**Kick-off: solar helicopter for the building kit**

Our school and hobby dealers want a model that children over eight can build and run on sunlight alone. We will make a solar powered building kit model: a helicopter that stands on a table and turns its main rotor. It does not fly. The tail wheel is turned by hand.

**Volume and cost:** 40,000 a year; €6 factory cost per set, tooling share included.

**Power:** solar panel rated 1.0 V and 0.1 W, no battery. Light comes from the side, through a window or from a lamp.

**Targets**
- Rotor starts unaided in full sun and turns at 60 to 180 rpm.
- A child flicks the rotor: 0.1 N m at its axis, either way, without damage. Holding it still for ten minutes does no harm.
- Within 260 x 190 x 115 mm high with the rotor turning; under 130 g, for the school parcel.
- Stands by itself on a table sloping 10 degrees.
- Built by hand without tools or glue, with no more than 50 N at any one peg.
- Parts reach 60 °C on a sunny sill.
- EN 71-1 applies.

**Must fit the kit:** 10 mm hole grid, 8 mm round holes, cross-shaped axles 7.5 mm over arms 2 mm thick, module 1 gears that also mesh at right angles, and crank handles for 4 mm holes. What the child handles must be reusable in other models.

**Our shop:** we are a toy moulder. Mould slides move only square to the opening direction; any other angle needs an insert loaded by hand. Bench labour is short, so allow at most ten soldered joints per set.

---

**Light from the side, rotor on top**

The light comes from the side and the rotor turns overhead. A panel lying flat under the rotor would be swept by its shadow, and cells in series stop when one is dark. So the panel stands upright on the left side of a drive block, with the rotor shaft vertical in the same block.

I use three bought silicon strips, 52 x 6.8 mm, in series. Two at 0.5 V would only just reach 1.0 V. Three reach it at 0.33 V each, which leaves something for heat and for the clear cover. I expect 1.7 V open and 105 mA, so 1.0 V x 0.105 A = 0.1 W.

The motor is a bought flat solar type, 24.4 mm across and 12.8 mm long. I estimate 7.5 mN m per ampere and 15 ohms.

**From 2,165 rpm to a speed for a finger**

At 1.7 V the motor cannot pass 1.7 / 0.0075 = 227 rad/s, or 2,165 rpm. The limit is 180 rpm, so I need at least 12:1. One pair at 12:1 with a 10-tooth pinion of module 0.4 needs a wheel of 120 teeth, 48 mm across, far wider than the motor. Two stages fit: 10 to 40 teeth at module 0.4, then 10 to 36 at module 0.5. That is 4 x 3.6 = 14.4:1, on centres of 10 and 11.5 mm.

Without load the rotor then turns at 88 rpm on 1.0 V and 150 rpm on 1.7 V. At stall I expect 80 mA at 1.2 V through the 15 ohms, which gives 0.08 x 7.5 x 14.4 x 0.8 = 6.9 mN m. The 18 g rotor resting on its shoulder needs about 0.18 N x 0.3 x 4.6 mm = 0.25 mN m, plus friction in the gears and motor.

A flick of 0.1 N m puts 0.1 / 0.009 = 11 N on the output teeth. With all of it at the tip of one tooth, the 3 mm face sees about 42 MPa at the root of the nylon pinion and 40 MPa in the acetal gear. Both should bear that dry and at room temperature, so I left out a slip clutch and its cost. But nylon that has taken up moisture yields at about 45 MPa, and nearer 30 MPa at 60 °C, even before the notch at the tooth root is counted. The pinions have a profile shift of +0.35, because ten plain teeth would be undercut. It also leaves 0.65 mm of wall round the motor shaft.

The compound gear is PA6 between two acetal gears, so unlike plastics rub. It runs on a plain 2 mm stainless spindle. The output axle is headed from stainless wire: a 2.5 mm knurled seat for the gear, a 3.6 mm collar to stop it, and 2 mm knurled ends. A clear ABS sleeve is pressed on each end. Its 6 mm journal runs in a 6.15 mm hole in the casing wall, which saves separate bearings.

**One box for cells, motor and gears**

A bought gearmotor with a separate panel would need a bracket, a plug and more soldering. At €6 I prefer one clear polycarbonate casing, 66 x 30 mm without pegs and cross tube, whose ribs form the motor cradle and gear seats. All seats open toward the cover. The motor and both wheels go in from that side. Fingers on the cover hold the motor and the spindle; the sleeves hold the output axle.

Six hooks hold the cover. They are 4.5 mm long and 1.1 mm thick with 0.4 mm barbs, so closing strains them by 1.5 x 1.1 x 0.4 / 4.5² = 3.3%. Polycarbonate takes about 4% once, but only some 2.4% repeatedly; the block is not meant to be opened.

In the sun the cover grows more than the silicon: 52 mm x 67e-6 x 40 K = 0.14 mm, or 0.07 mm at each end. A soft clear film 0.2 mm thick takes this in shear.

Tinned copper ribbons join the cells. Two leads, 0.8 mm thick, run to the motor. A fork on the cover grips each, and a partition keeps their slack from the gears. That makes nine soldered joints. A switch would add two and pass the limit, and shade stops the motor anyway.

**An airframe on a 10 mm grid**

The airframe weighs about 40 g in ABS. The same sections in aluminium would weigh 40 x 2.70 / 1.05 = 103 g and bring the model to 171 g. ABS it is, moulded, with pockets between the holes to avoid thick corners.

A long beam forms the keel and a second one, lapped on it by four holes, the boom. A 50 mm square frame sits on the keel, with a side beam under its left and right edges. Four curved legs stand on two 70 mm skids. The third of the side beams' type is the tail post: its lower cross hole carries the short axle and a 40-tooth gear as tail wheel.

The block stands on two of its lower pegs, 20 mm apart. One fits the frame; the other falls in its window, where I put a short beam. That beam would hang loose, so a second one beneath ties it to the frame with three pins.

Slit pins hold well but catch and tire. Most of my pins and pegs are unslit oval tubes, about 8.1 to 8.2 by 7.5 to 7.8 mm, which the round hole squeezes by about 0.2 mm. I estimate 25 N to seat one. Anchor and shaft pins are acetal, for its spring. Only the two long joint pins are slit, in HDPE, and snap through frame and side beam.

**Driving strips that have round holes**

A single 170 mm blade would need its own long mould and serve few other models. Two 110 mm strips overlapped by five holes give the same span. But a cross axle slips in their round holes. Two shaft pins lock the strips together 20 mm either side of the axle, and their heads stand up between two ribs in the hollow back of the 60-tooth gear above. That gear grips the axle and drives the blades both ways. A 20-tooth gear below carries the strips.

**What the moulds ask**

At 40,000 sets all plastic pieces are injection moulded. Plain beams and strips need two plates. The frame, short beams, side beams, legs, casing and cover need slides, all square to the opening. A radial hole in the leg, at 45 degrees to its ends, would let it be pinned from outside in other models. But it would take a slide of its own and lie 14.1 mm out from the head, off the grid. An eye above the foot would miss too, at 19.4 mm instead of 20. So the leg has only its peg and its socket.

**Putting it together**

At the bench: tab the cells, bond them into the cover and solder the leads. Then the motor goes in its cradle, the compound gear and output gear roll into their seats, the sleeves are pressed on from outside, and the cover snaps shut.

The child pins frame and boom to the keel, ties in the short beams, adds the landing gear and plugs in the block. Axle, small gear, pinned blades and large gear follow, and the tail last. Any kit piece can be replaced by itself.

**Against the memo**

- **Size:** met. 236 x 170 x 100 mm of the 260 x 190 x 115 mm allowed, with the rotor sweeping ahead of the nose.
- **Mass:** met by estimate, 108 g against 130 g.
- **Panel rating:** 1.0 V and 0.1 W by estimate; to be tested behind the cover.
- **Start and speed:** 88 to 150 rpm without load; to be tested.
- **Flick:** missed on a warm sill by estimate; otherwise to be tested. The teeth should hold when dry and cool, but warm nylon is softer: 42 MPa is more than the moist pinion bears at 60 °C. Before release the rotor needs a slip clutch that lets go above the motor's 7 mN m and well below 0.1 N m, or the output stage needs wider or coarser teeth. The knurled presses are unproven. With all play and moulding error against it, I estimate the output stage's contact ratio at only 1.11.
- **Held still:** met by estimate. At most 0.18 W for 600 s is 107 J, which warms the 21.5 g can by about 11 K. From 60 °C that makes 71 °C, far below the 145 °C or so at which the polycarbonate round it softens.
- **Slope:** met by estimate. The centre of mass is about 50 mm up and 30 mm ahead of the skids' rear ends; 10 degrees shifts it 9 mm.
- **50 N a peg:** about 25 N expected; to be tested. The boom needs a hand under it when the tail post goes in, or the model tips.
- **60 °C:** the cell film has room; the grip of warm pegs is to be tested.
- **EN 71-1:** to be tested. The fast gears are enclosed and the blade tips are round.
- **No tools or glue, reusable:** met. The child only pushes pieces together, and every such joint can be undone; sunk anchor pins are pulled by their bead with the kit's lever.
- **Kit fit:** met for holes, pegs, axles, gears and crank holes. The block's rear cross tube lies 50 mm from the rotor axis and the seat of its front peg 15 mm. A 60 mm casing would hold the cells and gears too, but with tube and seat at 47 and 12 mm, each 3 mm off the grid.
- **Soldering:** met, nine joints of at most ten.
- **Slides:** met, all square to the opening.
- **Cost:** not costed, so the €6 stays open until all parts, bench time and the moulds' share are priced for 40,000 sets. The shared casing, the snap cover, the missing switch, and the repeated beams and strips serve it; a clutch would add to it.

design.py (build123d, millimetres) builds the pieces and their assembly, and ends with product, the parts list, where each made piece names the folder of its shop programs. Its other words: bodies: what moves as one, the first standing still; joins: how the copies of a body hold; joints: a tree, each at 0 in the pose drawn; holds_by: the pair that keeps a setting, or hand, or load; couples: gears, screws, belts and cables; cables: drawn only; order: each copy with the way it comes from, and how far; show: about six seconds of the product at work; yearly: how many are made in a year; spec: the ratings, loads, sizes and flows of such a product; drives: what moves each axis; tools: tool points with their payload. Part 1 of 2:

FILE: design.py
"""Solar helicopter of a peg-and-beam teaching kit: x runs from the nose to the tail, the cells face -y."""

from math import acos, asin, cos, degrees, pi, radians, sin, tan

from build123d import *


# The kit's standard faces: hole, peg and cross axle
PITCH = 10
HOLE = 8
MOUTH, MOUTH_FLOOR, MOUTH_DEPTH = 8.8, 8.75, 0.8  # recess for the collars of pins and axles
# Pegs, anchor pins and shaft pins are unslit oval tubes: the round hole squeezes the long diameter by about 0.2, and the wall bends as a ring spring.
# They seat with about 25 N, and still hold when they come out 0.1 small. Long and short diameter at root and tip
PEG_OVAL = ((8.1, 7.8), (8.1, 7.5))
ANCHOR_OVAL = ((8.2, 7.6), (8.1, 7.5))
SHAFT_PIN_OVAL = ((8.15, 7.7), (8.15, 7.6))
PEG_LENGTH, PEG_BORE, PEG_EDGE = 4.5, 5.8, 0.5
# Cross axles are held by ramped pads on the flanks of the slots: a gear slides with about 20 N, the sleeve lets go at a little more
CROSS_PLAY, HUB_GRIP, SLEEVE_GRIP = 0.06, 0.16, 0.06  # an arm's play in its slot, and its interference between two pads
PAD_RADIUS, PAD_WIDTH, PAD_RAMP, PAD_CREST = 2.6, 0.8, 0.8, 0.6
SLEEVE_PAD_RADIUS = 2.1  # well away from the closed ends of the lobes
LEAD_IN = 0.4
DRAFT = 0.5
SLOPE = tan(radians(0.8))  # holes narrow from each mouth
SOCKET, SOCKET_CHAMFER = PEG_LENGTH + 0.1, 0.35
CROSS, CROSS_ARM, CROSS_BLEND = 7.5, 2, 0.6
COLLAR, AXLE_COLLAR = 8.6, 8.5
CHAMFER = 0.3

# Beams, frame, strips and legs
HALF = PITCH / 2
RELIEF = 0.1  # keeps the ends of the plain beams clear of the frame
LONG_HOLES, SHORT_HOLES, DUAL_HOLES, FRAME_HOLES = 11, 3, 5, 5
BLADE_HOLES, SKID_HOLES = 11, 7
FRAME = FRAME_HOLES * PITCH
FRAME_BAR = (FRAME - PITCH) / 2  # middle of each bar
FRAME_DIMPLE = 0.1  # the blind middle socket is only a dimple
STRIP, STRIP_EDGE, STRIP_MOUTH = 3.3, 0.3, 0.6
CORING_WIDTH, CORING_FROM, CORING_TO = 2.6, 1.9, 4  # three-cornered pockets between the holes
CORING_WEB = 1.2
PLATE, TUBE = 1, 9.9  # walls of the open-sided beams
POCKET_WEB = 3
LEG_RADIUS, LEG_DRAFT = 20, 1
LEG_FOOT_ANGLE = 6  # the side pockets end here, and leave a foot about 2 mm thick
FOOT_PEG = STRIP - 0.1  # shorter than the other pegs, so that the skid bears on the floor
LEG_SOCKET, LEG_SOCKET_BLOCK = 5.6, 6.6

# Pins and axles
ANCHOR_LENGTH, ANCHOR_BORE, ANCHOR_BEAD, ANCHOR_BEAD_LAND = 10.6, 5.6, 8.5, 0.2
JOINT_PIN, JOINT_BORE, JOINT_COLLAR = 7.7, 5.6, 1.1
JOINT_SLIT, JOINT_SLIT_DEPTH = 1.4, 8.5
JOINT_BARB, JOINT_BARB_CREST = 0.5, 0.3  # height, and distance from the pin's end
SHAFT_PIN_HEAD, SHAFT_PIN_BODY, SHAFT_PIN_STEM, SHAFT_PIN_BORE = 2, 10, 7, 5.6
CRANK_HOLE, CRANK_GRIP = 4, 0.03
MOTOR_AXLE, MOTOR_AXLE_FOOT, MOTOR_AXLE_COLLAR = 25.5, 5.5, 2.3
SHORT_AXLE, SHORT_AXLE_FOOT, SHORT_AXLE_COLLAR = 30, 9.3, 1.2  # collar behind the post

# Kit gears
KIT_MODULE, KIT_ADDENDUM, KIT_BACKLASH = 1, 0.8, 0.3
RED_TEETH, BLUE_TEETH, YELLOW_TEETH = 20, 40, 60
GEAR_WIDTH, BEVEL_HEIGHT, BEVEL_RUN = 7.4, 2.8, 5
CROWN_DROP, CROWN_RUN = 0.6, 2.2  # where the bevel of the teeth flattens toward the land
DISH_DEPTH, DISH_LAND, DISH_FILLET = 2.2, 2.6, 1.2
RED_DISH, RED_DISH_DEPTH, RED_DISH_FILLET = 10, 1.2, 0.4
GEAR_WEB, GEAR_RIM = 1.8, 1.6  # hollow back
HUB, HUB_WINDOW, HUB_RIB, HUB_BLEND = 13, 10.4, 1, 1
LEAF_HEIGHT, LEAF_SLIT = GEAR_WIDTH - DISH_DEPTH - GEAR_WEB, 1
BLUE_CRANK, YELLOW_CRANK = 12, 20
CRANK_BOSS = 6
DOG_ANGLE, DOG_PLAY = 22, 0.1  # channel in the yellow gear's back, from its crank hole

# Drive block: x from the output axis to the tail, y along that axis, z toward the cells
CASE_FRONT, CASE_REAR, CASE_WIDTH = -15, 51, 30  # the front peg's seat is on the kit's pitch
CASE_FLOOR, CASE_RIM = -12.7, 14.5
WALL, CASE_CORNER, CASE_EDGE = 1.5, 3, 1
FLOOR_FRONT_RADIUS, FLOOR_REAR_RADIUS = 10, 12
CASE_LENGTH, CASE_MIDDLE, CASE_SIDE = CASE_REAR - CASE_FRONT, (CASE_REAR + CASE_FRONT) / 2, CASE_WIDTH / 2
CASE_PEGS = (0, 2 * PITCH, 4 * PITCH)
CROSS_TUBE, CROSS_TUBE_X = 10.4, 5 * PITCH  # bearing for a free axle
BOSS, BOSS_HEIGHT = 9.2, 1.5
JOURNAL, JOURNAL_END, JOURNAL_NOSE = 6, 7.5, 5.6
JOURNAL_PLAY = 0.15
END_PLAY = 0.25  # at each sleeve's shoulder
SLEEVE, SLEEVE_TOP, SLEEVE_LOBE, SLEEVE_FLANGE, SLEEVE_SOCKET = 9.5, 24.2, 4.1, 1, 6
SLEEVE_CORING = 2.7
SLEEVE_SHOULDER = CASE_SIDE + BOSS_HEIGHT + END_PLAY
COVER_TOP, COVER_PLATE, COVER_EDGE = 17, 1.5, 0.8
CEILING = COVER_TOP - COVER_PLATE
LIP, LIP_HEIGHT, LIP_PLAY = 1, 1, 0.15
HOOK_PLACES = (PITCH, 3 * PITCH)
HOOK_WIDTH, HOOK_ARM, HOOK_TIP, HOOK_BARB, HOOK_NOSE = 5.6, 1.1, 1, 0.4, 1.6
HOOK_GROOVE, HOOK_FILLET, HOOK_SLOT, CATCH_PLAY = 0.5, 0.25, 1, 0.1
WINDOW_WIDTH, WINDOW_TOP, WINDOW_HEIGHT = 6.6, 10.1, 1.9

# Reducer and motor
FIRST_MODULE, SECOND_MODULE = 0.4, 0.5
BACKLASH, SHIFT, PINION_ADDENDUM = 0.25, 0.35, 0.95  # in modules
PINION_TEETH, MIDDLE_TEETH, OUTPUT_TEETH = 10, 40, 36
FIRST_STAGE, SECOND_STAGE = MIDDLE_TEETH / PINION_TEETH, OUTPUT_TEETH / PINION_TEETH
SHAFT, SHAFT_GRIP, SHAFT_PLAY, SHAFT_CHAMFER = 2, 0.02, 0.08, 0.3
OUTPUT_AXLE, SPINDLE, SPINDLE_CHAMFER = 26, 11, 0.2
GEAR_SEAT, GEAR_STOP, GEAR_STOP_HEIGHT = 2.5, 3.6, 0.6  # step and collar of the output axle
MOTOR_FLAT = 1.5  # across the flat of the motor's shaft
WHEEL_WIDTH, OUTPUT_WIDTH, PINION_WIDTH = 1.5, 3, 4.5
OUTPUT_HUB, OUTPUT_HUB_LENGTH, OUTPUT_WEB, OUTPUT_DISH = 5.5, 2.3, 1.3, 13.4
PINION_HUB, PINION_HUB_LENGTH = 5, 1.1
THRUST_BOSS, THRUST_BOSS_HEIGHT = 5, 0.5
OUTPUT_GEAR_Y, COMPOUND_Y, PINION_Y, MOTOR_Y, SPINDLE_Y = 3.2, 4.9, 5.9, 0.5, 2.15
GEAR_STOP_Y = OUTPUT_GEAR_Y + OUTPUT_HUB_LENGTH + OUTPUT_WEB
MOTOR, MOTOR_LENGTH, MOTOR_LIFT = 24.4, 12.8, 1
MOTOR_NOSE, MOTOR_NOSE_LENGTH, MOTOR_TAIL_LENGTH = 6.4, 1.3, 0.8
MOTOR_TAB, MOTOR_TAB_HEIGHT, MOTOR_TAB_ANGLE, MOTOR_TAB_DEPTHS = 2, 0.8, 45, (5, 9.5)
MIDDLE_X = SECOND_MODULE * (PINION_TEETH + OUTPUT_TEETH) / 2
MOTOR_REACH = FIRST_MODULE * (PINION_TEETH + MIDDLE_TEETH) / 2
MOTOR_BEARING = degrees(asin(MOTOR_LIFT / MOTOR_REACH))
MOTOR_X = MIDDLE_X + MOTOR_REACH * cos(radians(MOTOR_BEARING))
RIB, RIB_TOP = 1.2, 3
RIB_FRONT, RIB_REAR, PARTITION_X, PARTITION_TOP = -5, 14.2, 25.2, 12.5
MIDDLE_RIB_Y, LOWER_RIB_Y, SADDLE_Y = 1.3, -6.5, (-3, -10)
SEAT_PAD, SEAT_PAD_Y = 4.6, 11.7  # the spindle's seat on the upper wall
CRADLE_GAP, CRADLE_GRIP, NOTCH_PLAY = 0.4, 0.08, 0.2
FINGER_FROM, FINGER_TO, FINGER_GAP = -1, 7.7, 0.2  # from the motor's axis; it ends beside a solder tab
KEEPER, KEEPER_LAP, KEEPER_GAP = 5, 0.4, 0.1  # the cover's fingers over the spindle; the upper one laps its axis by so much
MESH_SLIP, MESH_ROLL = 0.8, 15  # a wheel comes up to its pinion by so much, and then rolls so many degrees into its seats

# Panel
CELL_LENGTH, CELL_WIDTH, CELL_THICKNESS, CELL_PITCH = 52, 6.8, 0.3, 8.1
CELL_GAP_Y, CELL_SPACER = CELL_PITCH / 2, 1.1
GLUE_LINE = 0.2  # soft clear adhesive film over the whole face of each cell, which lets the cover grow in the sun
CELL_FACE = CEILING - GLUE_LINE
RIBBON_WIDTH, RIBBON, RIBBON_BEND = 1.4, 0.2, 0.4
RIBBON_CRIMP, RIBBON_TAIL, RIBBON_TAB = 45, 4, 2.5
RIBBON_GROOVE, RIBBON_GROOVE_DEPTH = 3, 0.15
LEAD = 0.8
CLIP_X, CLIP_Z, CLIP, CLIP_DEPTH, CLIP_SLOT = (37, 42), 13.4, 4, 1.6, 0.7  # forks that grip the red and the black lead

# The model
KEEL_Z = STRIP + LEG_RADIUS
DECK_Z = KEEL_Z + PITCH
DECK_TOP = DECK_Z + HALF
KEEL_X, BOOM_X, SKID_X = 35, 105, 45
LEG_X = (25, 45)
SKID_Y = FRAME / 2 + LEG_RADIUS
JOINT_PIN_X, SIDE_PIN_X, KEEL_PIN_X = 15, 35, (5, 45, 55, 85)
TIE_X, TIE_Y = 35, -PITCH  # the lower short beam
ROTOR_X, BLOCK_Z = FRAME / 2, DECK_TOP + CASE_SIDE
TAIL_X, TAIL_Z = 155, DECK_TOP + 15
TAIL_GAP, TAIL_PLAY = 1, 0.2  # the gear is pushed on by hand to leave this gap
BLADE_ANGLE, TAIL_ANGLE = -38, -110
BLADE_OFFSET = 3 * PITCH
REACH = BLADE_OFFSET + BLADE_HOLES * HALF
RED_Z = BLOCK_Z + SLEEVE_TOP + MOTOR_AXLE_COLLAR - RED_DISH_DEPTH + GEAR_WIDTH  # its flat back
YELLOW_Z = RED_Z + 2 * STRIP
HUB_ANGLE = BLADE_ANGLE - DOG_ANGLE

CUT = Mode.SUBTRACT
ON_FLOOR = (Align.CENTER, Align.CENTER, Align.MIN)


# Features that several pieces share


def polar(radius, angle):
    return radius * cos(radians(angle)), radius * sin(radians(angle))


def row(count):
    """Places on the kit's pitch, about 0."""
    return [(k - (count - 1) / 2) * PITCH for k in range(count)]


def facing(origin, way):
    return Plane(origin=origin, z_dir=way)


def turned(profile, plane=Plane.XY, mode=Mode.ADD):
    """Revolves a profile of (radius, height) about the plane's normal."""
    with BuildSketch(Plane(plane.origin, plane.x_dir, -plane.y_dir)) as section:
        Polygon(*profile, align=None)
    revolve(section.sketch, Axis(plane.origin, plane.z_dir), mode=mode)


def drafted(sketch, height, draft=DRAFT):
    """A body of that height, drafted both ways from its parting line."""
    extrude(sketch, height / 2, both=True, taper=draft)


def bar(length, width=PITCH):
    with BuildSketch() as plan:
        Rectangle(length, width)
    return plan.sketch


def both_ways(profile):
    """A profile and its mirror image about height 0."""
    return profile + [(r, -z) for r, z in reversed(profile) if z]


def kit_holes(places, height=PITCH, plane=Plane.XY, recess=MOUTH_DEPTH):
    """Through holes with a recess at both mouths; those that a socket crosses have only a chamfer, which takes the bead of an anchor pin."""
    r, face = HOLE / 2, height / 2
    if recess:
        mouth = [(r - SLOPE * recess, face - recess), (MOUTH_FLOOR / 2, face - recess), (MOUTH / 2, face)]
    else:
        mouth = [(r, face - SOCKET_CHAMFER), (r + SOCKET_CHAMFER, face)]
    with BuildPart() as hole:
        turned(both_ways([(r - SLOPE * face, 0), *mouth, (0, face)]))
    with Locations(*[plane.location * Pos(*place) for place in places]):
        add(hole.part, mode=CUT)


def corings(places, height=PITCH, turns=(0, 180)):
    """A three-cornered pocket at one or both sides of the web between two holes, from both faces."""
    for side in (1, -1):
        with BuildSketch(Plane.XY.offset(side * height / 2)) as pockets:
            with Locations(*[place * Rot(0, 0, turn) for place in places for turn in turns]):
                Polygon((0, CORING_FROM), (CORING_WIDTH / 2, CORING_TO), (-CORING_WIDTH / 2, CORING_TO), align=None)
        extrude(pockets.sketch, -side * (height - CORING_WEB) / 2, taper=DRAFT, mode=CUT)


def oval(length, sizes):
    """An oval stub up from z = 0 with a rounded tip; its long diameter lies along y."""
    with BuildPart() as stub:
        for z, (long, short) in zip((0, length), sizes):
            with BuildSketch(Plane.XY.offset(z)):
                Ellipse(short / 2, long / 2)
        loft()
        fillet(stub.edges().sort_by(Axis.Z)[-1], PEG_EDGE)
    return stub.part


def peg(plane, length=PEG_LENGTH):
    """A hollow peg for the kit's hole."""
    r = PEG_BORE / 2
    with BuildPart() as tube:
        add(oval(length, PEG_OVAL))
        Cylinder(HOLE / 2 + 0.1, 0.2, align=(Align.CENTER, Align.CENTER, Align.MAX))  # fills the draft of the face under it
        turned([(0, 0), (r - SLOPE * length, 0), (r, length), (0, length)], mode=CUT)
    with Locations(plane):
        add(tube.part)


def socket(plane, depth=SOCKET):
    """A hole for the kit's peg in an end face."""
    turned([(0, 1), (HOLE / 2 + SLOPE, 1), (HOLE / 2 - SLOPE * depth, -depth), (0, -depth)], plane, CUT)


def cross(span, arm, blend):
    """Four arms with rounded corners between them."""
    with BuildSketch() as section:
        Rectangle(span + 1, arm)
        Rectangle(arm, span + 1)
        Circle(span / 2, mode=Mode.INTERSECT)
        fillet(section.vertices().sort_by_distance((0, 0, 0))[:4], blend)
    return section.sketch


def cross_slots(span, floor, mouth):
    """Slots for the kit's cross axle, which open by their draft from one height to the other."""
    opening = 2 * abs(mouth - floor) * tan(radians(DRAFT))
    loft([Plane.XY.offset(z) * cross(span + more, CROSS_ARM + CROSS_PLAY + more, HUB_BLEND - more / 2) for z, more in ((floor, 0), (mouth, opening))], ruled=True, mode=CUT)


def grip_pads(slots, radius, grip, start, crest_from, crest_to, end):
    """A pad on both flanks of so many slots, with its crest between two heights and a ramp on to each end."""
    crest, flank = (CROSS_ARM - grip) / 2, CROSS_ARM / 2 + 0.1
    with BuildPart() as pair:
        with BuildSketch(Plane.YZ.offset(radius)):
            Polygon((flank + 0.2, start), (flank, start), (crest, crest_from), (crest, crest_to), (flank, end), (flank + 0.2, end), align=None)
        extrude(amount=PAD_WIDTH / 2, both=True)
        mirror(about=Plane.XZ)
    with PolarLocations(0, slots):
        add(pair.part)


def toothed(module, teeth, backlash, shift=0, addendum=1, inward=0, plane=Plane.XY):
    """An involute wheel of 20 degrees with a tooth on +x; inward slides the teeth toward the middle."""
    pitch, pressure = module * teeth / 2, radians(20)
    base = pitch * cos(pressure)
    root, tip = pitch + module * (shift - 1.25), pitch + module * (shift + addendum)
    start = max(root, base) if base - root > 0.1 * module else root

    def flank(radius, side):
        roll = acos(min(base / radius, 1))
        thickness = module * (pi / 2 + 2 * shift * tan(pressure)) - backlash / 2
        half = thickness / 2 / pitch + tan(pressure) - pressure - tan(roll) + roll
        return Vector(polar(radius - inward, side * degrees(half)))

    with BuildLine() as tooth:
        for side in (-1, 1):
            ThreePointArc(flank(start, side), flank((start + tip) / 2, side), flank(tip, side))
            if start > root:
                Line(flank(root, side), flank(start, side))
        Line(flank(tip, -1), flank(tip, 1))
        Line(flank(root, 1), flank(root, -1).rotate(Axis.Z, 360 / teeth))
    with BuildSketch(plane) as wheel:
        make_face([edge.rotate(Axis.Z, 360 * k / teeth) for k in range(teeth) for edge in tooth.edges()])
    return wheel.sketch


# Beams


def make_long_beam():
    with BuildPart() as beam:
        drafted(bar(LONG_HOLES * PITCH - 2 * RELIEF), PITCH)
        kit_holes([(x, 0) for x in row(LONG_HOLES)])
        corings([Pos(x, 0) for x in row(LONG_HOLES - 1)])
    return beam.part


def make_short_beam():
    with BuildPart() as beam:
        drafted(bar(SHORT_HOLES * PITCH - 2 * RELIEF), PITCH)
        kit_holes([(0, 0)])
        corings([Pos(x, 0) for x in row(SHORT_HOLES - 1)])
        for way in (1, -1):
            kit_holes([(way * PITCH, 0)], recess=0)
            socket(facing((way * SHORT_HOLES * HALF, 0, 0), (way, 0, 0)))
    return beam.part


def make_dual_beam():
    """Three holes along z and two along y, a peg at +x and a socket at -x."""
    upright, across = row(DUAL_HOLES)[::2], row(DUAL_HOLES)[1::2]
    end = DUAL_HOLES * HALF
    with BuildPart() as beam:
        drafted(bar(2 * end), PITCH)
        for side in (1, -1):
            with BuildSketch(Plane.XY.offset(side * HALF)):
                Rectangle(upright[-1] - upright[0], PITCH - 2 * PLATE)
                with Locations(*[(x, 0) for x in upright]):
                    Circle(TUBE / 2, mode=CUT)
            extrude(amount=-side * (PITCH - POCKET_WEB) / 2, taper=DRAFT, mode=CUT)
        with Locations(*[(x, 0) for x in across]):
            Cylinder(TUBE / 2, PITCH - PLATE, rotation=(90, 0, 0))
        kit_holes([(x, 0) for x in upright[1:]])
        kit_holes([(upright[0], 0)], recess=0)
        kit_holes([(x, 0) for x in across], plane=Plane.XZ)
        peg(facing((end, 0, 0), (1, 0, 0)))
        socket(facing((-end, 0, 0), (-1, 0, 0)))
    return beam.part


def make_frame():
    """Sixteen holes round a window, two pegs at -x and a row of sockets at +x."""
    window = FRAME - 2 * PITCH
    holes = [(x, y) for x in row(FRAME_HOLES) for y in row(FRAME_HOLES) if FRAME_BAR in (abs(x), abs(y))]
    crossed = [(x, y) for x, y in holes if x == FRAME_BAR and y]
    with BuildPart() as frame:
        drafted(bar(FRAME, FRAME), PITCH)
        extrude(bar(window, window), HALF, both=True, taper=-DRAFT, mode=CUT)
        kit_holes([place for place in holes if place not in crossed])
        kit_holes(crossed, recess=0)
        corings([Rot(0, 0, turn) * Pos(x, FRAME_BAR) for turn in (0, 90, 180) for x in row(FRAME_HOLES - 1)])
        corings([Pos(FRAME_BAR, y) for y in row(FRAME_HOLES - 1)], turns=(90,))  # only toward the window, so that the sockets keep their walls
        for y in (FRAME_BAR, -FRAME_BAR):
            peg(facing((-FRAME / 2, y, 0), (-1, 0, 0)))
        for y in row(FRAME_HOLES):
            socket(facing((FRAME / 2, y, 0), (1, 0, 0)), SOCKET if y else FRAME_DIMPLE)
    return frame.part


def make_leg():
    """A quarter ring with open sides: a peg at its foot on +x, and a socket at its head on +y."""
    outer, inner, r = LEG_RADIUS + HALF, LEG_RADIUS - HALF, HOLE / 2
    with BuildPart() as leg:
        with BuildSketch() as plan:
            Circle(outer)
            Circle(inner, mode=CUT)
            Rectangle(outer, outer, align=(Align.MIN, Align.MIN), mode=Mode.INTERSECT)
        drafted(plan.sketch, PITCH, LEG_DRAFT)
        with BuildPart(mode=CUT):
            for side in (1, -1):
                with BuildSketch(Plane.XY.offset(side * HALF)):
                    Circle(outer - PLATE)
                    Circle(inner + PLATE, mode=CUT)
                    Polygon((LEG_SOCKET_BLOCK, 0), polar(2 * outer, LEG_FOOT_ANGLE), (LEG_SOCKET_BLOCK, 2 * outer), align=None, mode=Mode.INTERSECT)
                    Polygon((0, 0), (2 * outer, 0), polar(2 * outer, LEG_FOOT_ANGLE), align=None, mode=CUT)
                extrude(amount=-side * (PITCH - POCKET_WEB) / 2, taper=LEG_DRAFT)
        peg(facing((LEG_RADIUS, 0, 0), (0, -1, 0)), FOOT_PEG)
        turned([(0, 0), (MOUTH / 2, 0), (MOUTH_FLOOR / 2, MOUTH_DEPTH), (r - SLOPE * MOUTH_DEPTH, MOUTH_DEPTH), (r - SLOPE * LEG_SOCKET, LEG_SOCKET - LEAD_IN),
                (r - LEAD_IN, LEG_SOCKET), (0, LEG_SOCKET)], facing((0, LEG_RADIUS, 0), (1, 0, 0)), CUT)
    return leg.part


def flat_strip(holes):
    with BuildPart() as strip:
        with BuildSketch():
            SlotOverall(holes * PITCH, PITCH)
        extrude(amount=STRIP / 2, both=True)
        fillet(strip.edges().group_by(Axis.Z)[0] + strip.edges().group_by(Axis.Z)[-1], STRIP_EDGE)
        kit_holes([(x, 0) for x in row(holes)], STRIP, recess=STRIP_MOUTH)
        corings([Pos(x, 0) for x in row(holes - 1)], STRIP)
    return strip.part


def make_blade():
    return flat_strip(BLADE_HOLES)


def make_skid():
    return flat_strip(SKID_HOLES)


# Pins and axles


def make_anchor_pin():
    """An oval spring tube with a bead round its middle, which stops it and by which the kit's lever pulls it."""
    end, bore, bead, land = ANCHOR_LENGTH / 2, ANCHOR_BORE / 2, ANCHOR_BEAD / 2, ANCHOR_BEAD_LAND / 2
    with BuildPart() as pin:
        add(oval(end, ANCHOR_OVAL))
        mirror(about=Plane.XY)
        turned(both_ways([(bead, land), (bore, land + bead - bore), (0, land + bead - bore)]))
        turned(both_ways([(bore, 0), (bore + SLOPE * end, end), (0, end)]), mode=CUT)
    return pin.part


def make_joint_pin():
    """Its slit ends spring out into the far mouths of two beams. Each half has a crescent barb, ramped both ways, that closes to the size of the shank."""
    r, crest = JOINT_PIN / 2, PITCH - JOINT_BARB_CREST
    barb = COLLAR / 2 - JOINT_BARB
    with BuildPart() as pin:
        turned(both_ways([(COLLAR / 2, JOINT_COLLAR / 2), (r, JOINT_COLLAR / 2), (r, PITCH), (0, PITCH)]))
        for end in (1, -1):
            for side in (1, -1):
                turned([(0, crest - JOINT_BARB), (barb - JOINT_BARB, crest - JOINT_BARB), (barb, crest), (barb - LEAD_IN, PITCH), (0, PITCH)], facing((side * JOINT_BARB, 0, 0), (0, 0, end)))
        turned(both_ways([(JOINT_BORE / 2, 0), (JOINT_BORE / 2 + SLOPE * PITCH, PITCH), (0, PITCH)]), mode=CUT)
        with BuildSketch(Plane.XZ):
            with Locations((0, PITCH), (0, -PITCH)):
                SlotOverall(2 * JOINT_SLIT_DEPTH, JOINT_SLIT, rotation=90)
        extrude(amount=HALF, both=True, mode=CUT)
    return pin.part


def make_shaft_pin():
    """Its origin is under the head; the oval body springs in the kit's holes, and the thin end fits a gear's crank hole."""
    head, stem, bore = COLLAR / 2, (CRANK_HOLE + CRANK_GRIP) / 2, SHAFT_PIN_BORE / 2
    shoulder, tip = -SHAFT_PIN_BODY, -SHAFT_PIN_BODY - SHAFT_PIN_STEM
    with BuildPart() as pin:
        add(oval(SHAFT_PIN_BODY, SHAFT_PIN_OVAL), rotation=(180, 0, 0))
        turned([(0, 0), (head, 0), (head, SHAFT_PIN_HEAD - CHAMFER), (head - CHAMFER, SHAFT_PIN_HEAD), (0, SHAFT_PIN_HEAD)])
        turned([(0, shoulder), (stem, shoulder), (stem, tip + LEAD_IN), (stem - LEAD_IN, tip), (0, tip)])
        turned([(0, SHAFT_PIN_HEAD), (bore, SHAFT_PIN_HEAD), (bore - SLOPE * SHAFT_PIN_BODY, shoulder + WALL), (stem - WALL + 0.2, shoulder + WALL),
                (stem - WALL + 0.1, tip + 2 * WALL), (0, tip + 2 * WALL)], mode=CUT)
    return pin.part


def cross_axle(length, foot, collar):
    """Along z from 0, with a collar above its foot and a lead-in all round both ends."""
    with BuildPart() as axle:
        extrude(cross(CROSS, CROSS_ARM, CROSS_BLEND), length)
        chamfer(axle.edges().group_by(Axis.Z)[0] + axle.edges().group_by(Axis.Z)[-1], LEAD_IN)
        with Locations((0, 0, foot)):
            Cylinder(AXLE_COLLAR / 2, collar, align=ON_FLOOR)
    return axle.part


def make_motor_axle():
    return cross_axle(MOTOR_AXLE, MOTOR_AXLE_FOOT, MOTOR_AXLE_COLLAR)


def make_short_axle():
    return cross_axle(SHORT_AXLE, SHORT_AXLE_FOOT, SHORT_AXLE_COLLAR)


# Kit gears: back on z = 0, bevel and dish on top


def land_radius(teeth):
    return KIT_MODULE * (teeth / 2 + KIT_ADDENDUM) - BEVEL_RUN


def bevelled_wheel(teeth):
    """Spur teeth that run on over the bevel, so that the gear also meshes at right angles."""
    spur = GEAR_WIDTH - BEVEL_HEIGHT
    taper = spur * tan(radians(DRAFT + 0.2))
    thinned = KIT_BACKLASH + 4 * taper
    levels = [(0, 0, KIT_BACKLASH), (spur, taper, thinned), (GEAR_WIDTH - CROWN_DROP, CROWN_RUN, thinned), (GEAR_WIDTH - 0.1, BEVEL_RUN - 0.3, thinned)]
    loft([toothed(KIT_MODULE, teeth, backlash, 0, KIT_ADDENDUM, inward, Plane.XY.offset(z)) for z, inward, backlash in levels], ruled=True)
    turned([(0, 0), (land_radius(teeth), 0), (land_radius(teeth) - taper, GEAR_WIDTH), (0, GEAR_WIDTH)])


def dish(radius, depth, blend):
    with BuildPart() as hollow:
        turned([(0, GEAR_WIDTH - depth), (radius - depth / 5, GEAR_WIDTH - depth), (radius, GEAR_WIDTH), (0, GEAR_WIDTH)])
        fillet(hollow.edges().group_by(Axis.Z)[0], blend)
    return hollow.part


def spring_hub(window_depth):
    """Slots for the kit's cross axle between four bands, with a window behind each band.
    From the back the bands are slit into eight spring leaves, and each leaf has a pad at its free corner."""
    for mouth in (0, GEAR_WIDTH):
        cross_slots(HUB_WINDOW, PAD_RAMP + PAD_CREST / 2, mouth)
    with BuildSketch() as windows:
        Circle(HUB_WINDOW / 2)
        add(cross(HUB, CROSS_ARM + 2 * HUB_RIB, CROSS_BLEND), mode=CUT)
    extrude(windows.sketch, window_depth, taper=DRAFT, mode=CUT)
    with BuildSketch() as slits:
        for turn in (45, -45):
            Rectangle(CROSS, LEAF_SLIT, rotation=turn)
    extrude(slits.sketch, LEAF_HEIGHT, taper=DRAFT, mode=CUT)
    grip_pads(4, PAD_RADIUS, HUB_GRIP, 0, PAD_RAMP, PAD_RAMP + PAD_CREST, 2 * PAD_RAMP + PAD_CREST)


def rim_radius(teeth):
    """Inside the rim of a hollow back."""
    return KIT_MODULE * (teeth / 2 - 1.25) - GEAR_RIM


def dished_gear(teeth, crank, dogs=False):
    """A gear with a hollow back, a springy cross hub and one crank hole on +x."""
    floor, rim = GEAR_WIDTH - DISH_DEPTH, rim_radius(teeth)
    back = floor - GEAR_WEB
    lean = back * tan(radians(2 * DRAFT))
    with BuildPart() as gear:
        bevelled_wheel(teeth)
        add(dish(land_radius(teeth) - DISH_LAND, DISH_DEPTH, DISH_FILLET), mode=CUT)
        turned([(HUB / 2, 0), (rim, 0), (rim - lean, back), (HUB / 2 + lean, back)], mode=CUT)
        if dogs:  # two ribs across the back take the heads of both shaft pins between them and drive the blades both ways
            with BuildSketch(Plane.XY.offset(back).rotated((0, 0, DOG_ANGLE))) as ribs:
                with GridLocations(0, COLLAR + DOG_PLAY + RIB, 1, 2):
                    Rectangle(2 * rim, RIB)
            extrude(ribs.sketch, -back, taper=DRAFT)
        with Locations((crank, 0)):
            Cone(CRANK_BOSS / 2, CRANK_BOSS / 2 + lean, back, align=ON_FLOOR)
            Cylinder(CRANK_HOLE / 2, GEAR_WIDTH, align=ON_FLOOR, mode=CUT)
        spring_hub(floor)
    return gear.part


def make_yellow_gear():
    return dished_gear(YELLOW_TEETH, YELLOW_CRANK, dogs=True)


def make_blue_gear():
    return dished_gear(BLUE_TEETH, BLUE_CRANK)


def make_red_gear():
    """The hub of the larger gears, with blind windows."""
    rim, hub = rim_radius(RED_TEETH) + 0.3, HUB_WINDOW / 2 + HUB_RIB
    with BuildPart() as gear:
        bevelled_wheel(RED_TEETH)
        add(dish(RED_DISH / 2, RED_DISH_DEPTH, RED_DISH_FILLET), mode=CUT)
        turned([(hub, 0), (rim, 0), (rim - 0.1, GEAR_WIDTH / 2), (hub + 0.1, GEAR_WIDTH / 2)], mode=CUT)
        spring_hub(GEAR_WIDTH - RED_DISH_DEPTH - GEAR_WEB)
    return gear.part


# Drive block


def case_plan(inset, z):
    with BuildSketch(Plane.XY.offset(z)) as plan:
        with Locations((CASE_MIDDLE, 0)):
            RectangleRounded(CASE_LENGTH - 2 * inset, CASE_WIDTH - 2 * inset, max(CASE_CORNER - inset, LEAD_IN))
    return plan.sketch


def case_side(inset):
    """The tub from the side: round below, and stepped in under the cross tube."""
    front, floor, rear = CASE_FRONT + inset, CASE_FLOOR + inset, CROSS_TUBE_X - CROSS_TUBE / 2 + WALL - inset
    with BuildSketch(Plane.XZ) as side:
        Polygon((front, CASE_RIM), (front, floor), (rear, floor), (rear, 0), (CASE_REAR, 0), (CASE_REAR, CASE_RIM), align=None)
        for x, radius in ((front, FLOOR_FRONT_RADIUS), (rear, FLOOR_REAR_RADIUS)):
            fillet(side.vertices().sort_by_distance((x, floor, 0))[0], radius - inset)
    return side.sketch


def hook_planes():
    """At the inside of the wall behind each of the six hooks: x points out through the wall, y up from z = 0."""
    spots = [((x, way * (CASE_SIDE - WALL), 0), (0, way, 0)) for x in HOOK_PLACES for way in (1, -1)]
    spots += [((CASE_FRONT + WALL, 0, 0), (-1, 0, 0)), ((CASE_REAR - WALL, 0, 0), (1, 0, 0))]
    return [Plane(spot, out, Vector(out).cross(Vector(0, 0, 1))) for spot, out in spots]


def across_case(x, y=0, z=0, way=1):
    return Plane((x, y, z), (1, 0, 0), (0, way, 0))


def rib(x0, x1, y0, y1, top=RIB_TOP):
    with BuildSketch(Plane.XY.offset(top)) as plan:
        with Locations(((x0 + x1) / 2, (y0 + y1) / 2)):
            Rectangle(x1 - x0, y1 - y0)
    extrude(plan.sketch, CASE_FLOOR - top, taper=-DRAFT)


def notch(x, z, width, y0, y1, top=RIB_TOP):
    """A seat in a rib, open toward the cover, with a lead-in."""
    r, top = width / 2, top - z
    with BuildSketch(across_case(x, y1, z, -1)) as seat:
        Circle(r)
        Polygon((-r, 0), (r, 0), (r, top - LEAD_IN), (r + LEAD_IN, top), (r + LEAD_IN, r + top), (-r - LEAD_IN, r + top), (-r - LEAD_IN, top), (-r, top - LEAD_IN), align=None)
    extrude(seat.sketch, y1 - y0, mode=CUT)


def case_ribs():
    # Ribs that cradle the motor, seat the spindle, hold the output axle until its sleeves are on, and keep the leads from the gears
    front, rear = MOTOR_X - MOTOR / 2 - CRADLE_GAP, MOTOR_X + MOTOR / 2 + CRADLE_GAP
    half, face, flush = RIB / 2, MIDDLE_RIB_Y + RIB / 2, SHAFT / 2
    with BuildPart() as ribs:
        for y in SADDLE_Y:
            rib(front - half, rear + half, y - half, y + half)
        notch(MOTOR_X, MOTOR_LIFT, MOTOR - CRADLE_GRIP, -CASE_SIDE, 0)
        rib(RIB_FRONT, front - half, LOWER_RIB_Y - half, LOWER_RIB_Y + half, flush)
        notch(0, 0, SHAFT + 2 * NOTCH_PLAY, -CASE_SIDE, 0, flush)
        rib(RIB_FRONT, RIB_REAR, CELL_GAP_Y - half, CELL_GAP_Y + half, flush)
        rib(MIDDLE_X - SEAT_PAD / 2, MIDDLE_X + SEAT_PAD / 2, SEAT_PAD_Y, CASE_SIDE, flush)
        notch(0, 0, OUTPUT_HUB + 2 * NOTCH_PLAY, 0, CASE_SIDE, flush)
        notch(MIDDLE_X, 0, SHAFT - SHAFT_GRIP, 0, CASE_SIDE + 1, flush)
        rib(front - RIB, front, -CASE_SIDE, CELL_GAP_Y)
        rib(front - half, RIB_REAR, face - RIB, face)
        rib(rear, rear + RIB, -CASE_SIDE, face)
        rib(PARTITION_X + half, rear + RIB, face - RIB, face)
        rib(PARTITION_X, PARTITION_X + RIB, MIDDLE_RIB_Y, CASE_SIDE, PARTITION_TOP)
    return ribs.part


def case_room():
    with BuildPart() as room:
        extrude(case_plan(WALL, CASE_RIM), CASE_FLOOR - CASE_RIM, taper=DRAFT)
        with BuildPart(mode=Mode.INTERSECT):
            extrude(case_side(WALL), CASE_SIDE, both=True)
        with Locations(across_case(CROSS_TUBE_X)):
            Cylinder(CROSS_TUBE / 2, CASE_WIDTH, mode=CUT)
        add(case_ribs(), mode=CUT)
        for plane in hook_planes():
            sill = Plane(plane.from_local_coords((0, WINDOW_TOP - WINDOW_HEIGHT)), plane.x_dir, (0, 0, 1))
            extrude(sill * bar(2 * HOOK_GROOVE, WINDOW_WIDTH), CASE_RIM - WINDOW_TOP + WINDOW_HEIGHT, taper=-DRAFT)
    return room.part


def make_casing():
    with BuildPart() as casing:
        extrude(case_side(0), CASE_SIDE, both=True)
        fillet([edge for edge in casing.edges() if abs(edge.center().Y) > CASE_SIDE - WALL and edge.center().Z < CASE_FLOOR / 2], CASE_EDGE)
        with BuildPart(mode=Mode.INTERSECT):
            extrude(case_plan(0, CASE_RIM), CASE_FLOOR - CASE_RIM)
        with Locations(across_case(CROSS_TUBE_X)):
            Cylinder(CROSS_TUBE / 2, CASE_WIDTH)
        add(case_room(), mode=CUT)
        for way in (1, -1):
            for x in CASE_PEGS:
                peg(across_case(x, way * CASE_SIDE, PITCH, way))
            with Locations(across_case(0, way * CASE_SIDE, 0, way)):
                Cylinder(BOSS / 2, BOSS_HEIGHT, align=ON_FLOOR)
            r, top = (JOURNAL + JOURNAL_PLAY) / 2, CASE_SIDE + BOSS_HEIGHT
            turned([(0, JOURNAL_END + 3), (r, JOURNAL_END + 3), (r, top - CHAMFER), (r + CHAMFER, top), (0, top)], across_case(0, way=way), CUT)
        peg(facing((CASE_FRONT, 0, 0), (-1, 0, 0)))
        # Each end of the cross tube is a kit hole, and a cross axle runs through it
        r, waist = HOLE / 2, CASE_SIDE - HALF
        turned(both_ways([(r - SLOPE * HALF - waist * tan(radians(DRAFT)), 0), (r - SLOPE * HALF, waist), (r, CASE_SIDE - CHAMFER), (r + CHAMFER, CASE_SIDE), (0, CASE_SIDE)]),
               across_case(CROSS_TUBE_X), CUT)
        for plane in hook_planes():
            with Locations(plane * Pos(0, WINDOW_TOP)):
                Box(2 * WALL, WINDOW_HEIGHT, WINDOW_WIDTH, align=(Align.MIN, Align.MAX, Align.CENTER), mode=CUT)
    return casing.part


def fin(x0, x1, y, tip, thickness=CELL_SPACER):
    """A blade that hangs from the cover's ceiling beside a cell, down to the height of its tip."""
    with BuildSketch(Plane.XY.offset(CEILING)) as root:
        with Locations(((x0 + x1) / 2, y)):
            Rectangle(x1 - x0, thickness)
    extrude(root.sketch, tip - CEILING, taper=DRAFT)


def cover_fins():
    # Spacers between the cells, a finger that keeps the motor in and takes the can's torque, two that shut the spindle's seats, and a fork for each lead
    ends, keeper = CELL_LENGTH / 2 + WALL, SHAFT / 2 + KEEPER_GAP
    with BuildPart() as fins:
        fin(MOTOR_X + FINGER_FROM, MOTOR_X + FINGER_TO, -CELL_GAP_Y, MOTOR_LIFT + MOTOR / 4)
        with Locations(across_case(MOTOR_X, 0, MOTOR_LIFT)):
            Cylinder(MOTOR / 2 + FINGER_GAP, CASE_WIDTH, mode=CUT)
        fin(MIDDLE_X - KEEPER / 2, MIDDLE_X + KEEPER / 2, CELL_GAP_Y, keeper, RIB)
        fin(MIDDLE_X - KEEPER_LAP, MIDDLE_X - KEEPER_LAP + KEEPER, SEAT_PAD_Y + RIB / 2, keeper, RIB)
        for x, y in zip(CLIP_X, (-CELL_GAP_Y, CELL_GAP_Y)):
            fin(CASE_MIDDLE - ends, CASE_MIDDLE - RIBBON_GROOVE / 2, y, CASE_RIM)
            fin(CASE_MIDDLE + RIBBON_GROOVE / 2, CASE_MIDDLE + ends, y, CASE_RIM)
            fin(x - CLIP / 2, x + CLIP / 2, y, CLIP_Z - CLIP_DEPTH)
            with BuildSketch(across_case(x, y, CLIP_Z, -1)):
                slot, mouth = CLIP_SLOT / 2, CLIP_SLOT / 2 + LEAD_IN
                Circle(slot)
                Polygon((slot, 0), (-slot, 0), (-slot, -LEAD), (-mouth, -CLIP_DEPTH), (mouth, -CLIP_DEPTH), (slot, -LEAD), align=None)
            extrude(amount=CELL_SPACER, both=True, mode=CUT)
    return fins.part


def make_cover():
    """A clear lid that carries the cells on its ceiling, with a locating lip and six tapered hooks that stand free of the lip."""
    inside, catch = WALL + LIP_PLAY + LIP, WINDOW_TOP - CATCH_PLAY
    back, crest = HOOK_GROOVE - HOOK_FILLET, HOOK_GROOVE + HOOK_BARB
    with BuildPart() as cover:
        extrude(case_plan(0, CASE_RIM), COVER_TOP - CASE_RIM)
        fillet(cover.edges().group_by(Axis.Z)[-1], COVER_EDGE)
        extrude(case_plan(WALL + LIP_PLAY, CASE_RIM), -LIP_HEIGHT)
        extrude(case_plan(inside, CEILING), CASE_RIM - LIP_HEIGHT - CEILING, mode=CUT)
        with Locations(*[plane * Pos(0, CASE_RIM) for plane in hook_planes()]):
            Box(2 * WALL, 2 * LIP_HEIGHT, HOOK_WIDTH + 2 * HOOK_SLOT, align=(Align.CENTER, Align.MAX, Align.CENTER), mode=CUT)
        with Locations((CASE_MIDDLE, 0, CEILING)):
            Box(RIBBON_GROOVE, CASE_WIDTH - 2 * inside, 2 * RIBBON_GROOVE_DEPTH, mode=CUT)
        with BuildSketch() as hook:
            Polygon((-LIP, CASE_RIM + LIP), (-LIP - LIP_PLAY, CASE_RIM), (back - HOOK_ARM, CASE_RIM), (back - HOOK_TIP, catch - HOOK_NOSE), (back, catch - HOOK_NOSE), (crest, catch - CHAMFER),
                    (crest, catch), (back, catch), (back, CASE_RIM), (crest, CASE_RIM), (crest, CASE_RIM + LIP), align=None)
            fillet([hook.vertices().sort_by_distance((u, CASE_RIM, 0))[0] for u in (back - HOOK_ARM, back)], HOOK_FILLET)
        for plane in hook_planes():
            extrude(plane * hook.sketch, HOOK_WIDTH / 2, both=True)
        with Locations((MIDDLE_X - KEEPER_LAP - HOOK_SLOT, CASE_SIDE, CASE_RIM)):  # this hook makes room for the spindle's upper finger
            Box(HOOK_WIDTH / 2, 2 * inside, CASE_RIM, align=(Align.MIN, Align.CENTER, Align.MAX), mode=CUT)
        add(cover_fins())
    return cover.part


def make_sleeve():
    """Along z from the middle of the block: tapered nose, straight journal, thrust shoulder, and a four-lobed socket for the kit's cross axle.
    Two lobes spring apart on the axle; their pads have no draft, and grip it over the whole depth."""
    lobes, bore = SLEEVE_SHOULDER + SLEEVE_FLANGE, (SHAFT - SHAFT_GRIP) / 2
    nose, web, floor = JOURNAL_NOSE / 2, OUTPUT_AXLE / 2 + WALL, SLEEVE_TOP - SLEEVE_SOCKET
    with BuildPart() as sleeve:
        turned([(bore + CHAMFER, JOURNAL_END), (nose - CHAMFER, JOURNAL_END), (nose, JOURNAL_END + CHAMFER), (JOURNAL / 2, CASE_SIDE - WALL), (JOURNAL / 2, SLEEVE_SHOULDER),
                (SLEEVE / 2, SLEEVE_SHOULDER), (SLEEVE / 2, lobes), (0, lobes), (0, OUTPUT_AXLE / 2), (bore, OUTPUT_AXLE / 2), (bore, JOURNAL_END + CHAMFER)])
        extrude(Plane.XY.offset(lobes) * cross(SLEEVE, SLEEVE_LOBE, HUB_BLEND), SLEEVE_TOP - lobes, taper=DRAFT)
        cross_slots(CROSS + CROSS_PLAY, floor, SLEEVE_TOP)
        chamfer(sleeve.faces().sort_by(Axis.Z)[-1].inner_wires()[0].edges(), CHAMFER)
        grip_pads(2, SLEEVE_PAD_RADIUS, SLEEVE_GRIP, floor - PAD_RAMP, floor, SLEEVE_TOP - CHAMFER - PAD_RAMP, SLEEVE_TOP - CHAMFER)
        turned([(0, web), (SLEEVE_CORING / 2 - 0.15, web), (SLEEVE_CORING / 2, SLEEVE_TOP), (0, SLEEVE_TOP)], mode=CUT)
    return sleeve.part


def shaft_bore(diameter, length):
    """With a lead-in at both ends."""
    r = diameter / 2
    turned([(0, 0), (r + CHAMFER, 0), (r, CHAMFER), (r, length - CHAMFER), (r + CHAMFER, length), (0, length)], mode=CUT)


def pinion_teeth(module, z):
    return toothed(module, PINION_TEETH, BACKLASH * module, SHIFT, PINION_ADDENDUM, plane=Plane.XY.offset(z))


def wheel_teeth(module, teeth, z):
    return toothed(module, teeth, BACKLASH * module, -SHIFT, plane=Plane.XY.offset(z))


def make_pinion():
    r, length = (SHAFT - SHAFT_GRIP) / 2, PINION_HUB_LENGTH + PINION_WIDTH
    with BuildPart() as pinion:
        Cylinder(PINION_HUB / 2, PINION_HUB_LENGTH, align=ON_FLOOR)
        extrude(pinion_teeth(FIRST_MODULE, PINION_HUB_LENGTH), PINION_WIDTH)
        turned([(0, 0), (r + CHAMFER, 0), (r, CHAMFER), (r, length), (0, length)], mode=CUT)
        with BuildSketch(Plane.XY.offset(PINION_HUB_LENGTH)):  # the flat that drives it, and stops it on the shaft
            Circle(SHAFT / 2 + 0.1)
            with Locations((MOTOR_FLAT - (SHAFT + SHAFT_GRIP) / 2, 0)):
                Rectangle(SHAFT, 2 * SHAFT, align=(Align.MIN, Align.CENTER), mode=Mode.INTERSECT)
        extrude(amount=PINION_WIDTH)
    return pinion.part


def make_compound_gear():
    face = PINION_WIDTH + WHEEL_WIDTH
    with BuildPart() as gear:
        extrude(pinion_teeth(SECOND_MODULE, 0).rotate(Axis.Z, 180 / PINION_TEETH), PINION_WIDTH)
        extrude(wheel_teeth(FIRST_MODULE, MIDDLE_TEETH, PINION_WIDTH), WHEEL_WIDTH)
        with Locations((0, 0, face)):
            Cylinder(THRUST_BOSS / 2, THRUST_BOSS_HEIGHT, align=ON_FLOOR)
        shaft_bore(SHAFT + SHAFT_PLAY, face + THRUST_BOSS_HEIGHT)
    return gear.part


def make_output_gear():
    """Hub, web and a wide rim; the floor of its dish is pressed against the axle's collar."""
    floor, face = OUTPUT_HUB_LENGTH + OUTPUT_WEB, OUTPUT_HUB_LENGTH + OUTPUT_WIDTH
    with BuildPart() as gear:
        Cylinder(OUTPUT_HUB / 2, OUTPUT_HUB_LENGTH, align=ON_FLOOR)
        extrude(wheel_teeth(SECOND_MODULE, OUTPUT_TEETH, OUTPUT_HUB_LENGTH), OUTPUT_WIDTH)
        turned([(0, floor), (OUTPUT_DISH / 2 - CHAMFER, floor), (OUTPUT_DISH / 2, face), (0, face)], mode=CUT)
        shaft_bore(GEAR_SEAT - SHAFT_GRIP, floor)
    return gear.part


def output_axle_profile():
    end, r, seat, stop = OUTPUT_AXLE / 2, SHAFT / 2, GEAR_SEAT / 2, GEAR_STOP / 2
    return [(0, -end), (r - SHAFT_CHAMFER, -end), (r, SHAFT_CHAMFER - end), (r, OUTPUT_GEAR_Y - 2 * SHAFT_CHAMFER), (seat, OUTPUT_GEAR_Y), (seat, GEAR_STOP_Y), (stop, GEAR_STOP_Y),
            (stop, GEAR_STOP_Y + GEAR_STOP_HEIGHT), (r, GEAR_STOP_Y + GEAR_STOP_HEIGHT), (r, end - SHAFT_CHAMFER), (r - SHAFT_CHAMFER, end), (0, end)]


def make_output_axle():
    """Knurled under both sleeves and on the thicker seat of the gear, which passes freely over the lower end and stops at a collar."""
    with BuildPart() as axle:
        turned(output_axle_profile())
    return axle.part


def make_spindle():
    """A plain pin. It lies in two open seats, between a rib and the wall, and the cover shuts it in."""
    with BuildPart() as spindle:
        Cylinder(SHAFT / 2, SPINDLE, align=ON_FLOOR)
        chamfer(spindle.edges().filter_by(GeomType.CIRCLE), SPINDLE_CHAMFER)
    return spindle.part


def make_motor():
    """The can of a flat solar motor: front face on z = 0, two solder tabs on its side at +x."""
    with BuildPart() as motor:
        Cylinder(MOTOR / 2, MOTOR_LENGTH, align=(Align.CENTER, Align.CENTER, Align.MAX))
        fillet(motor.edges().filter_by(GeomType.CIRCLE), 0.6)
        with Locations((0, 0, -MOTOR_LENGTH - MOTOR_TAIL_LENGTH)):
            Cylinder(MOTOR_NOSE / 2, MOTOR_TAIL_LENGTH + MOTOR_LENGTH + MOTOR_NOSE_LENGTH, align=ON_FLOOR)
        with Locations(*[(MOTOR / 2, 0, -depth) for depth in MOTOR_TAB_DEPTHS]):
            Box(2 * MOTOR_TAB_HEIGHT, MOTOR_TAB, MOTOR_TAB)
        with Locations((0, 0, -MOTOR_LENGTH)):
            Cylinder(SHAFT / 2 + 0.02, MOTOR_LENGTH + MOTOR_NOSE_LENGTH, align=ON_FLOOR, mode=CUT)
    return motor.part

def make_motor_shaft():
    shoulder = PINION_Y + PINION_HUB_LENGTH - MOTOR_Y
    with BuildPart() as shaft:
        with Locations((0, 0, -MOTOR_LENGTH)):
            Cylinder(SHAFT / 2, MOTOR_LENGTH + shoulder + PINION_WIDTH, align=ON_FLOOR)
        chamfer(shaft.edges().filter_by(GeomType.CIRCLE), 0.2)
        with Locations((MOTOR_FLAT - SHAFT / 2, 0, shoulder)):
            Box(SHAFT, SHAFT, PINION_WIDTH, align=(Align.MIN, Align.CENTER, Align.MIN), mode=CUT)
    return shaft.part


def make_cell():
    """Its sunny face is on z = 0."""
    with BuildPart() as cell:
        Box(CELL_LENGTH, CELL_WIDTH, CELL_THICKNESS, align=(Align.CENTER, Align.CENTER, Align.MAX))
    return cell.part


def link_path():
    """Centre line (y, z) from the face of one cell to the back of the next."""
    drop = CELL_THICKNESS + RIBBON
    run, gap = drop / tan(radians(RIBBON_CRIMP)), CELL_PITCH / 2
    return [(-CELL_WIDTH / 2, RIBBON / 2), (gap - run / 2, RIBBON / 2), (gap + run / 2, RIBBON / 2 - drop), (gap + RIBBON_TAIL, RIBBON / 2 - drop)]


def tab_path():
    """Centre line (y, z) from the face of the last cell round its edge to a solder tab."""
    corner = CELL_WIDTH / 2 + RIBBON_BEND + RIBBON / 2
    return [(-CELL_WIDTH / 2, RIBBON / 2), (corner, RIBBON / 2), (corner, -RIBBON_TAB)]


def ribbon(path):
    with BuildPart() as strip:
        with BuildLine(Plane.YZ):
            FilletPolyline(*path, radius=RIBBON_BEND)
        with BuildSketch(facing((0, *path[0]), (0, 1, 0))):
            Rectangle(RIBBON, RIBBON_WIDTH)
        sweep()
    return strip.part


def make_link_ribbon():
    return ribbon(link_path())


def make_end_ribbon():
    return ribbon(tab_path())


if __name__ == "__main__":
    long_beam, dual_beam, leg, blade, skid = make_long_beam(), make_dual_beam(), make_leg(), make_blade(), make_skid()
    short_beam, anchor_pin, joint_pin, shaft_pin = make_short_beam(), make_anchor_pin(), make_joint_pin(), make_shaft_pin()
    sleeve, cell, link_ribbon = make_sleeve(), make_cell(), make_link_ribbon()

    sides = (-1, 1)
    block = Pos(ROTOR_X, 0, BLOCK_Z) * Rot(90, 0, 0)
    output = Pos(ROTOR_X, 0, BLOCK_Z)
    hub = output * Rot(0, 0, HUB_ANGLE)
    middle = output * Pos(MIDDLE_X, 0)
    motor = output * Pos(MOTOR_X, -MOTOR_LIFT)
    pinion_angle = 180 + 180 / PINION_TEETH - MOTOR_BEARING * (1 + FIRST_STAGE)
    blades = Pos(ROTOR_X, 0, RED_Z) * Rot(0, 0, BLADE_ANGLE)
    tail = Pos(TAIL_X, 0, TAIL_Z) * Rot(90, 0, 0) * Rot(0, 0, TAIL_ANGLE)
    cells = [block * Pos(CASE_MIDDLE, k * CELL_PITCH, CELL_FACE) for k in (-1, 0, 1)]

    assembly = Compound(children=[
        Pos(FRAME / 2, 0, DECK_Z) * make_frame(),  # Frame-1
        *[Pos(x, 0, z) * long_beam for x, z in ((KEEL_X, KEEL_Z), (BOOM_X, DECK_Z))],  # Long beam
        *[Pos(FRAME / 2, side * FRAME_BAR, KEEL_Z) * Rot(90, 0, 0) * dual_beam for side in sides],  # Dual beam
        Plane((TAIL_X, 0, DECK_TOP + DUAL_HOLES * HALF), (0, 0, -1), (1, 0, 0)).location * dual_beam,  # Dual beam-3
        Pos(ROTOR_X, TIE_Y, DECK_Z) * short_beam,  # Short beam-1
        Pos(TIE_X, TIE_Y, KEEL_Z) * short_beam,  # Short beam-2
        *[Plane((x, side * FRAME / 2, STRIP), (0, side, 0), (side, 0, 0)).location * leg for side in sides for x in LEG_X],  # Leg
        *[Pos(SKID_X, side * SKID_Y, STRIP / 2) * skid for side in sides],  # Skid
        *[Pos(x, side * FRAME / 2, KEEL_Z) * Rot(90, 0, 0) * anchor_pin for side in sides for x in LEG_X],  # Anchor pin
        *[Pos(SIDE_PIN_X, side * FRAME_BAR, KEEL_Z + HALF) * anchor_pin for side in sides],  # Anchor pin
        *[Pos(x, 0, KEEL_Z + HALF) * anchor_pin for x in KEEL_PIN_X],  # Anchor pin
        *[Pos(TIE_X + x, TIE_Y, KEEL_Z + HALF) * anchor_pin for x in row(SHORT_HOLES)],  # Anchor pin
        *[Pos(JOINT_PIN_X, side * FRAME_BAR, KEEL_Z + HALF) * joint_pin for side in sides],  # Joint pin
        block * make_casing(),  # Casing-1
        block * make_cover(),  # Cover-1
        *[place * cell for place in cells],  # Solar cell
        *[place * link_ribbon for place in cells[:2]],  # Link ribbon
        cells[2] * make_end_ribbon(),  # End ribbon-1
        motor * Pos(0, 0, MOTOR_Y) * Rot(0, 0, -MOTOR_TAB_ANGLE) * make_motor(),  # Motor-1
        motor * Pos(0, 0, MOTOR_Y) * Rot(0, 0, pinion_angle) * make_motor_shaft(),  # Motor shaft-1
        motor * Pos(0, 0, PINION_Y) * Rot(0, 0, pinion_angle) * make_pinion(),  # Pinion-1
        middle * Pos(0, 0, SPINDLE_Y) * make_spindle(),  # Spindle-1
        middle * Pos(0, 0, COMPOUND_Y) * make_compound_gear(),  # Compound gear-1
        output * Pos(0, 0, OUTPUT_GEAR_Y) * make_output_gear(),  # Output gear-1
        output * make_output_axle(),  # Output axle-1
        *[hub * Rot(turn, 0, 0) * sleeve for turn in (0, 180)],  # Sleeve
        hub * Pos(0, 0, SLEEVE_TOP - MOTOR_AXLE_FOOT) * make_motor_axle(),  # Motor axle-1
        Pos(ROTOR_X, 0, RED_Z) * Rot(0, 0, HUB_ANGLE) * Rot(180, 0, 0) * make_red_gear(),  # Red gear-1
        *[blades * Pos(x, 0, z) * blade for x, z in ((BLADE_OFFSET, STRIP / 2), (-BLADE_OFFSET, 1.5 * STRIP))],  # Blade
        *[blades * Pos(x, 0, 2 * STRIP - STRIP_MOUTH) * shaft_pin for x in (YELLOW_CRANK, -YELLOW_CRANK)],  # Shaft pin
        Pos(ROTOR_X, 0, YELLOW_Z) * Rot(0, 0, HUB_ANGLE) * make_yellow_gear(),  # Yellow gear-1
        tail * Pos(0, 0, MOUTH_DEPTH - HALF - TAIL_PLAY - SHORT_AXLE_COLLAR - SHORT_AXLE_FOOT) * make_short_axle(),  # Short axle-1
        tail * Pos(0, 0, HALF + TAIL_GAP) * make_blue_gear(),  # Blue gear-1
    ])


def moulded(name, material, finish):
    return {"folder": name.lower().replace(" ", "_"), "material": material, "finish": finish}


def behind_panel(x, y, z):
    """A point of the drive block, in the model."""
    return [ROTOR_X + x, -z, BLOCK_Z + y]


def lead(colour, *stations):
    """A wire through points of the drive block, each with its direction there."""
    return {"d": LEAD, "finish": f"{colour} plastic", "through": [["airframe", behind_panel(*point), [x, -z, y]] for point, (x, y, z) in stations]}


def rolled_in(group, x, mesh):
    """The step that lays a wheel at x in its open seats: it rolls down its pinion, which it meets at mesh from its axis."""
    return {"put": [group], "turn": {"at": behind_panel(x + mesh[0], 0, mesh[1]), "axis": UP, "angle": MESH_ROLL}, "path": [[-MESH_SLIP, -MESH_SLIP / 2, 0], [0, -30, 0]]}


WHITE, RED = "#e6dfd6 plastic", "#cc1418 plastic"
ACETAL = "acetal (POM)"
MOTOR_NAME = "solar DC motor 24.4 x 12.8, 0.5 to 3 V, 1800 rpm, 2 mm shaft with a flat"
UP, DOWN, NEAR, FAR = [0, 0, 1], [0, 0, -1], [0, -1, 0], [0, 1, 0]
TAB_X, TAB_Z = (a + b for a, b in zip((MOTOR_X, MOTOR_LIFT), polar(MOTOR / 2 + MOTOR_TAB_HEIGHT, MOTOR_TAB_ANGLE)))
TAB_WAY = (-cos(radians(MOTOR_TAB_ANGLE)), 0, -sin(radians(MOTOR_TAB_ANGLE)))
CELL_BACK = CELL_FACE - CELL_THICKNESS - LEAD / 2

product = {
    "name": "Solar helicopter, a model of a building kit",
    "yearly": 40000,
    "pieces": {
        **{name: moulded(name, "ABS", WHITE) for name in ("Frame", "Long beam", "Dual beam", "Short beam", "Leg", "Skid", "Blade")},
        "Anchor pin": moulded("Anchor pin", ACETAL, RED),
        "Joint pin": moulded("Joint pin", "HDPE", RED),
        "Shaft pin": moulded("Shaft pin", ACETAL, RED),
        "Motor axle": moulded("Motor axle", ACETAL, WHITE),
        "Short axle": moulded("Short axle", ACETAL, "black plastic"),
        "Red gear": moulded("Red gear", "ABS", "#b81418 plastic"),
        "Blue gear": moulded("Blue gear", "ABS", "#1450b4 plastic"),
        "Yellow gear": moulded("Yellow gear", "ABS", "#fac828 plastic"),
        "Casing": moulded("Casing", "PC", "clear"),
        "Cover": moulded("Cover", "PC", "clear"),
        "Sleeve": moulded("Sleeve", "ABS", "clear"),  # the clear grade is MABS
        "Pinion": moulded("Pinion", ACETAL, "white plastic"),
        "Compound gear": moulded("Compound gear", "PA6", "white plastic"),
        "Output gear": moulded("Output gear", ACETAL, "white plastic"),
        "Output axle": {"folder": "output_axle", "material": "stainless steel 304", "finish": "stainless steel"},
        "Link ribbon": {"folder": "link_ribbon", "material": "copper", "finish": "tin"},
        "End ribbon": {"folder": "end_ribbon", "material": "copper", "finish": "tin"},
        "Spindle": {"folder": "spindle", "material": "stainless steel 304", "finish": "stainless steel"},
        "Motor": {"bought": MOTOR_NAME, "finish": "zinc steel", "material": "steel", "grams": 21.5},  # the armature's mass is counted with the can
        "Motor shaft": {"bought": MOTOR_NAME, "finish": "steel", "material": "steel", "grams": 0.5},
        "Solar cell": {"bought": "silicon solar cell 52 x 6.8, 0.5 V 120 mA", "finish": "#0e1028 plastic", "material": "silicon", "grams": 0.25},
    },
    "bodies": {
        "airframe": ["Frame-1"],
        "rotor": ["Output axle-1", "Output gear-1", "Sleeve-1", "Sleeve-2", "Motor axle-1", "Red gear-1", "Blade-1", "Blade-2", "Shaft pin-1", "Shaft pin-2", "Yellow gear-1"],
        "middle gear": ["Compound gear-1"],
        "armature": ["Motor shaft-1", "Pinion-1"],
        "tail gear": ["Short axle-1", "Blue gear-1"],
    },
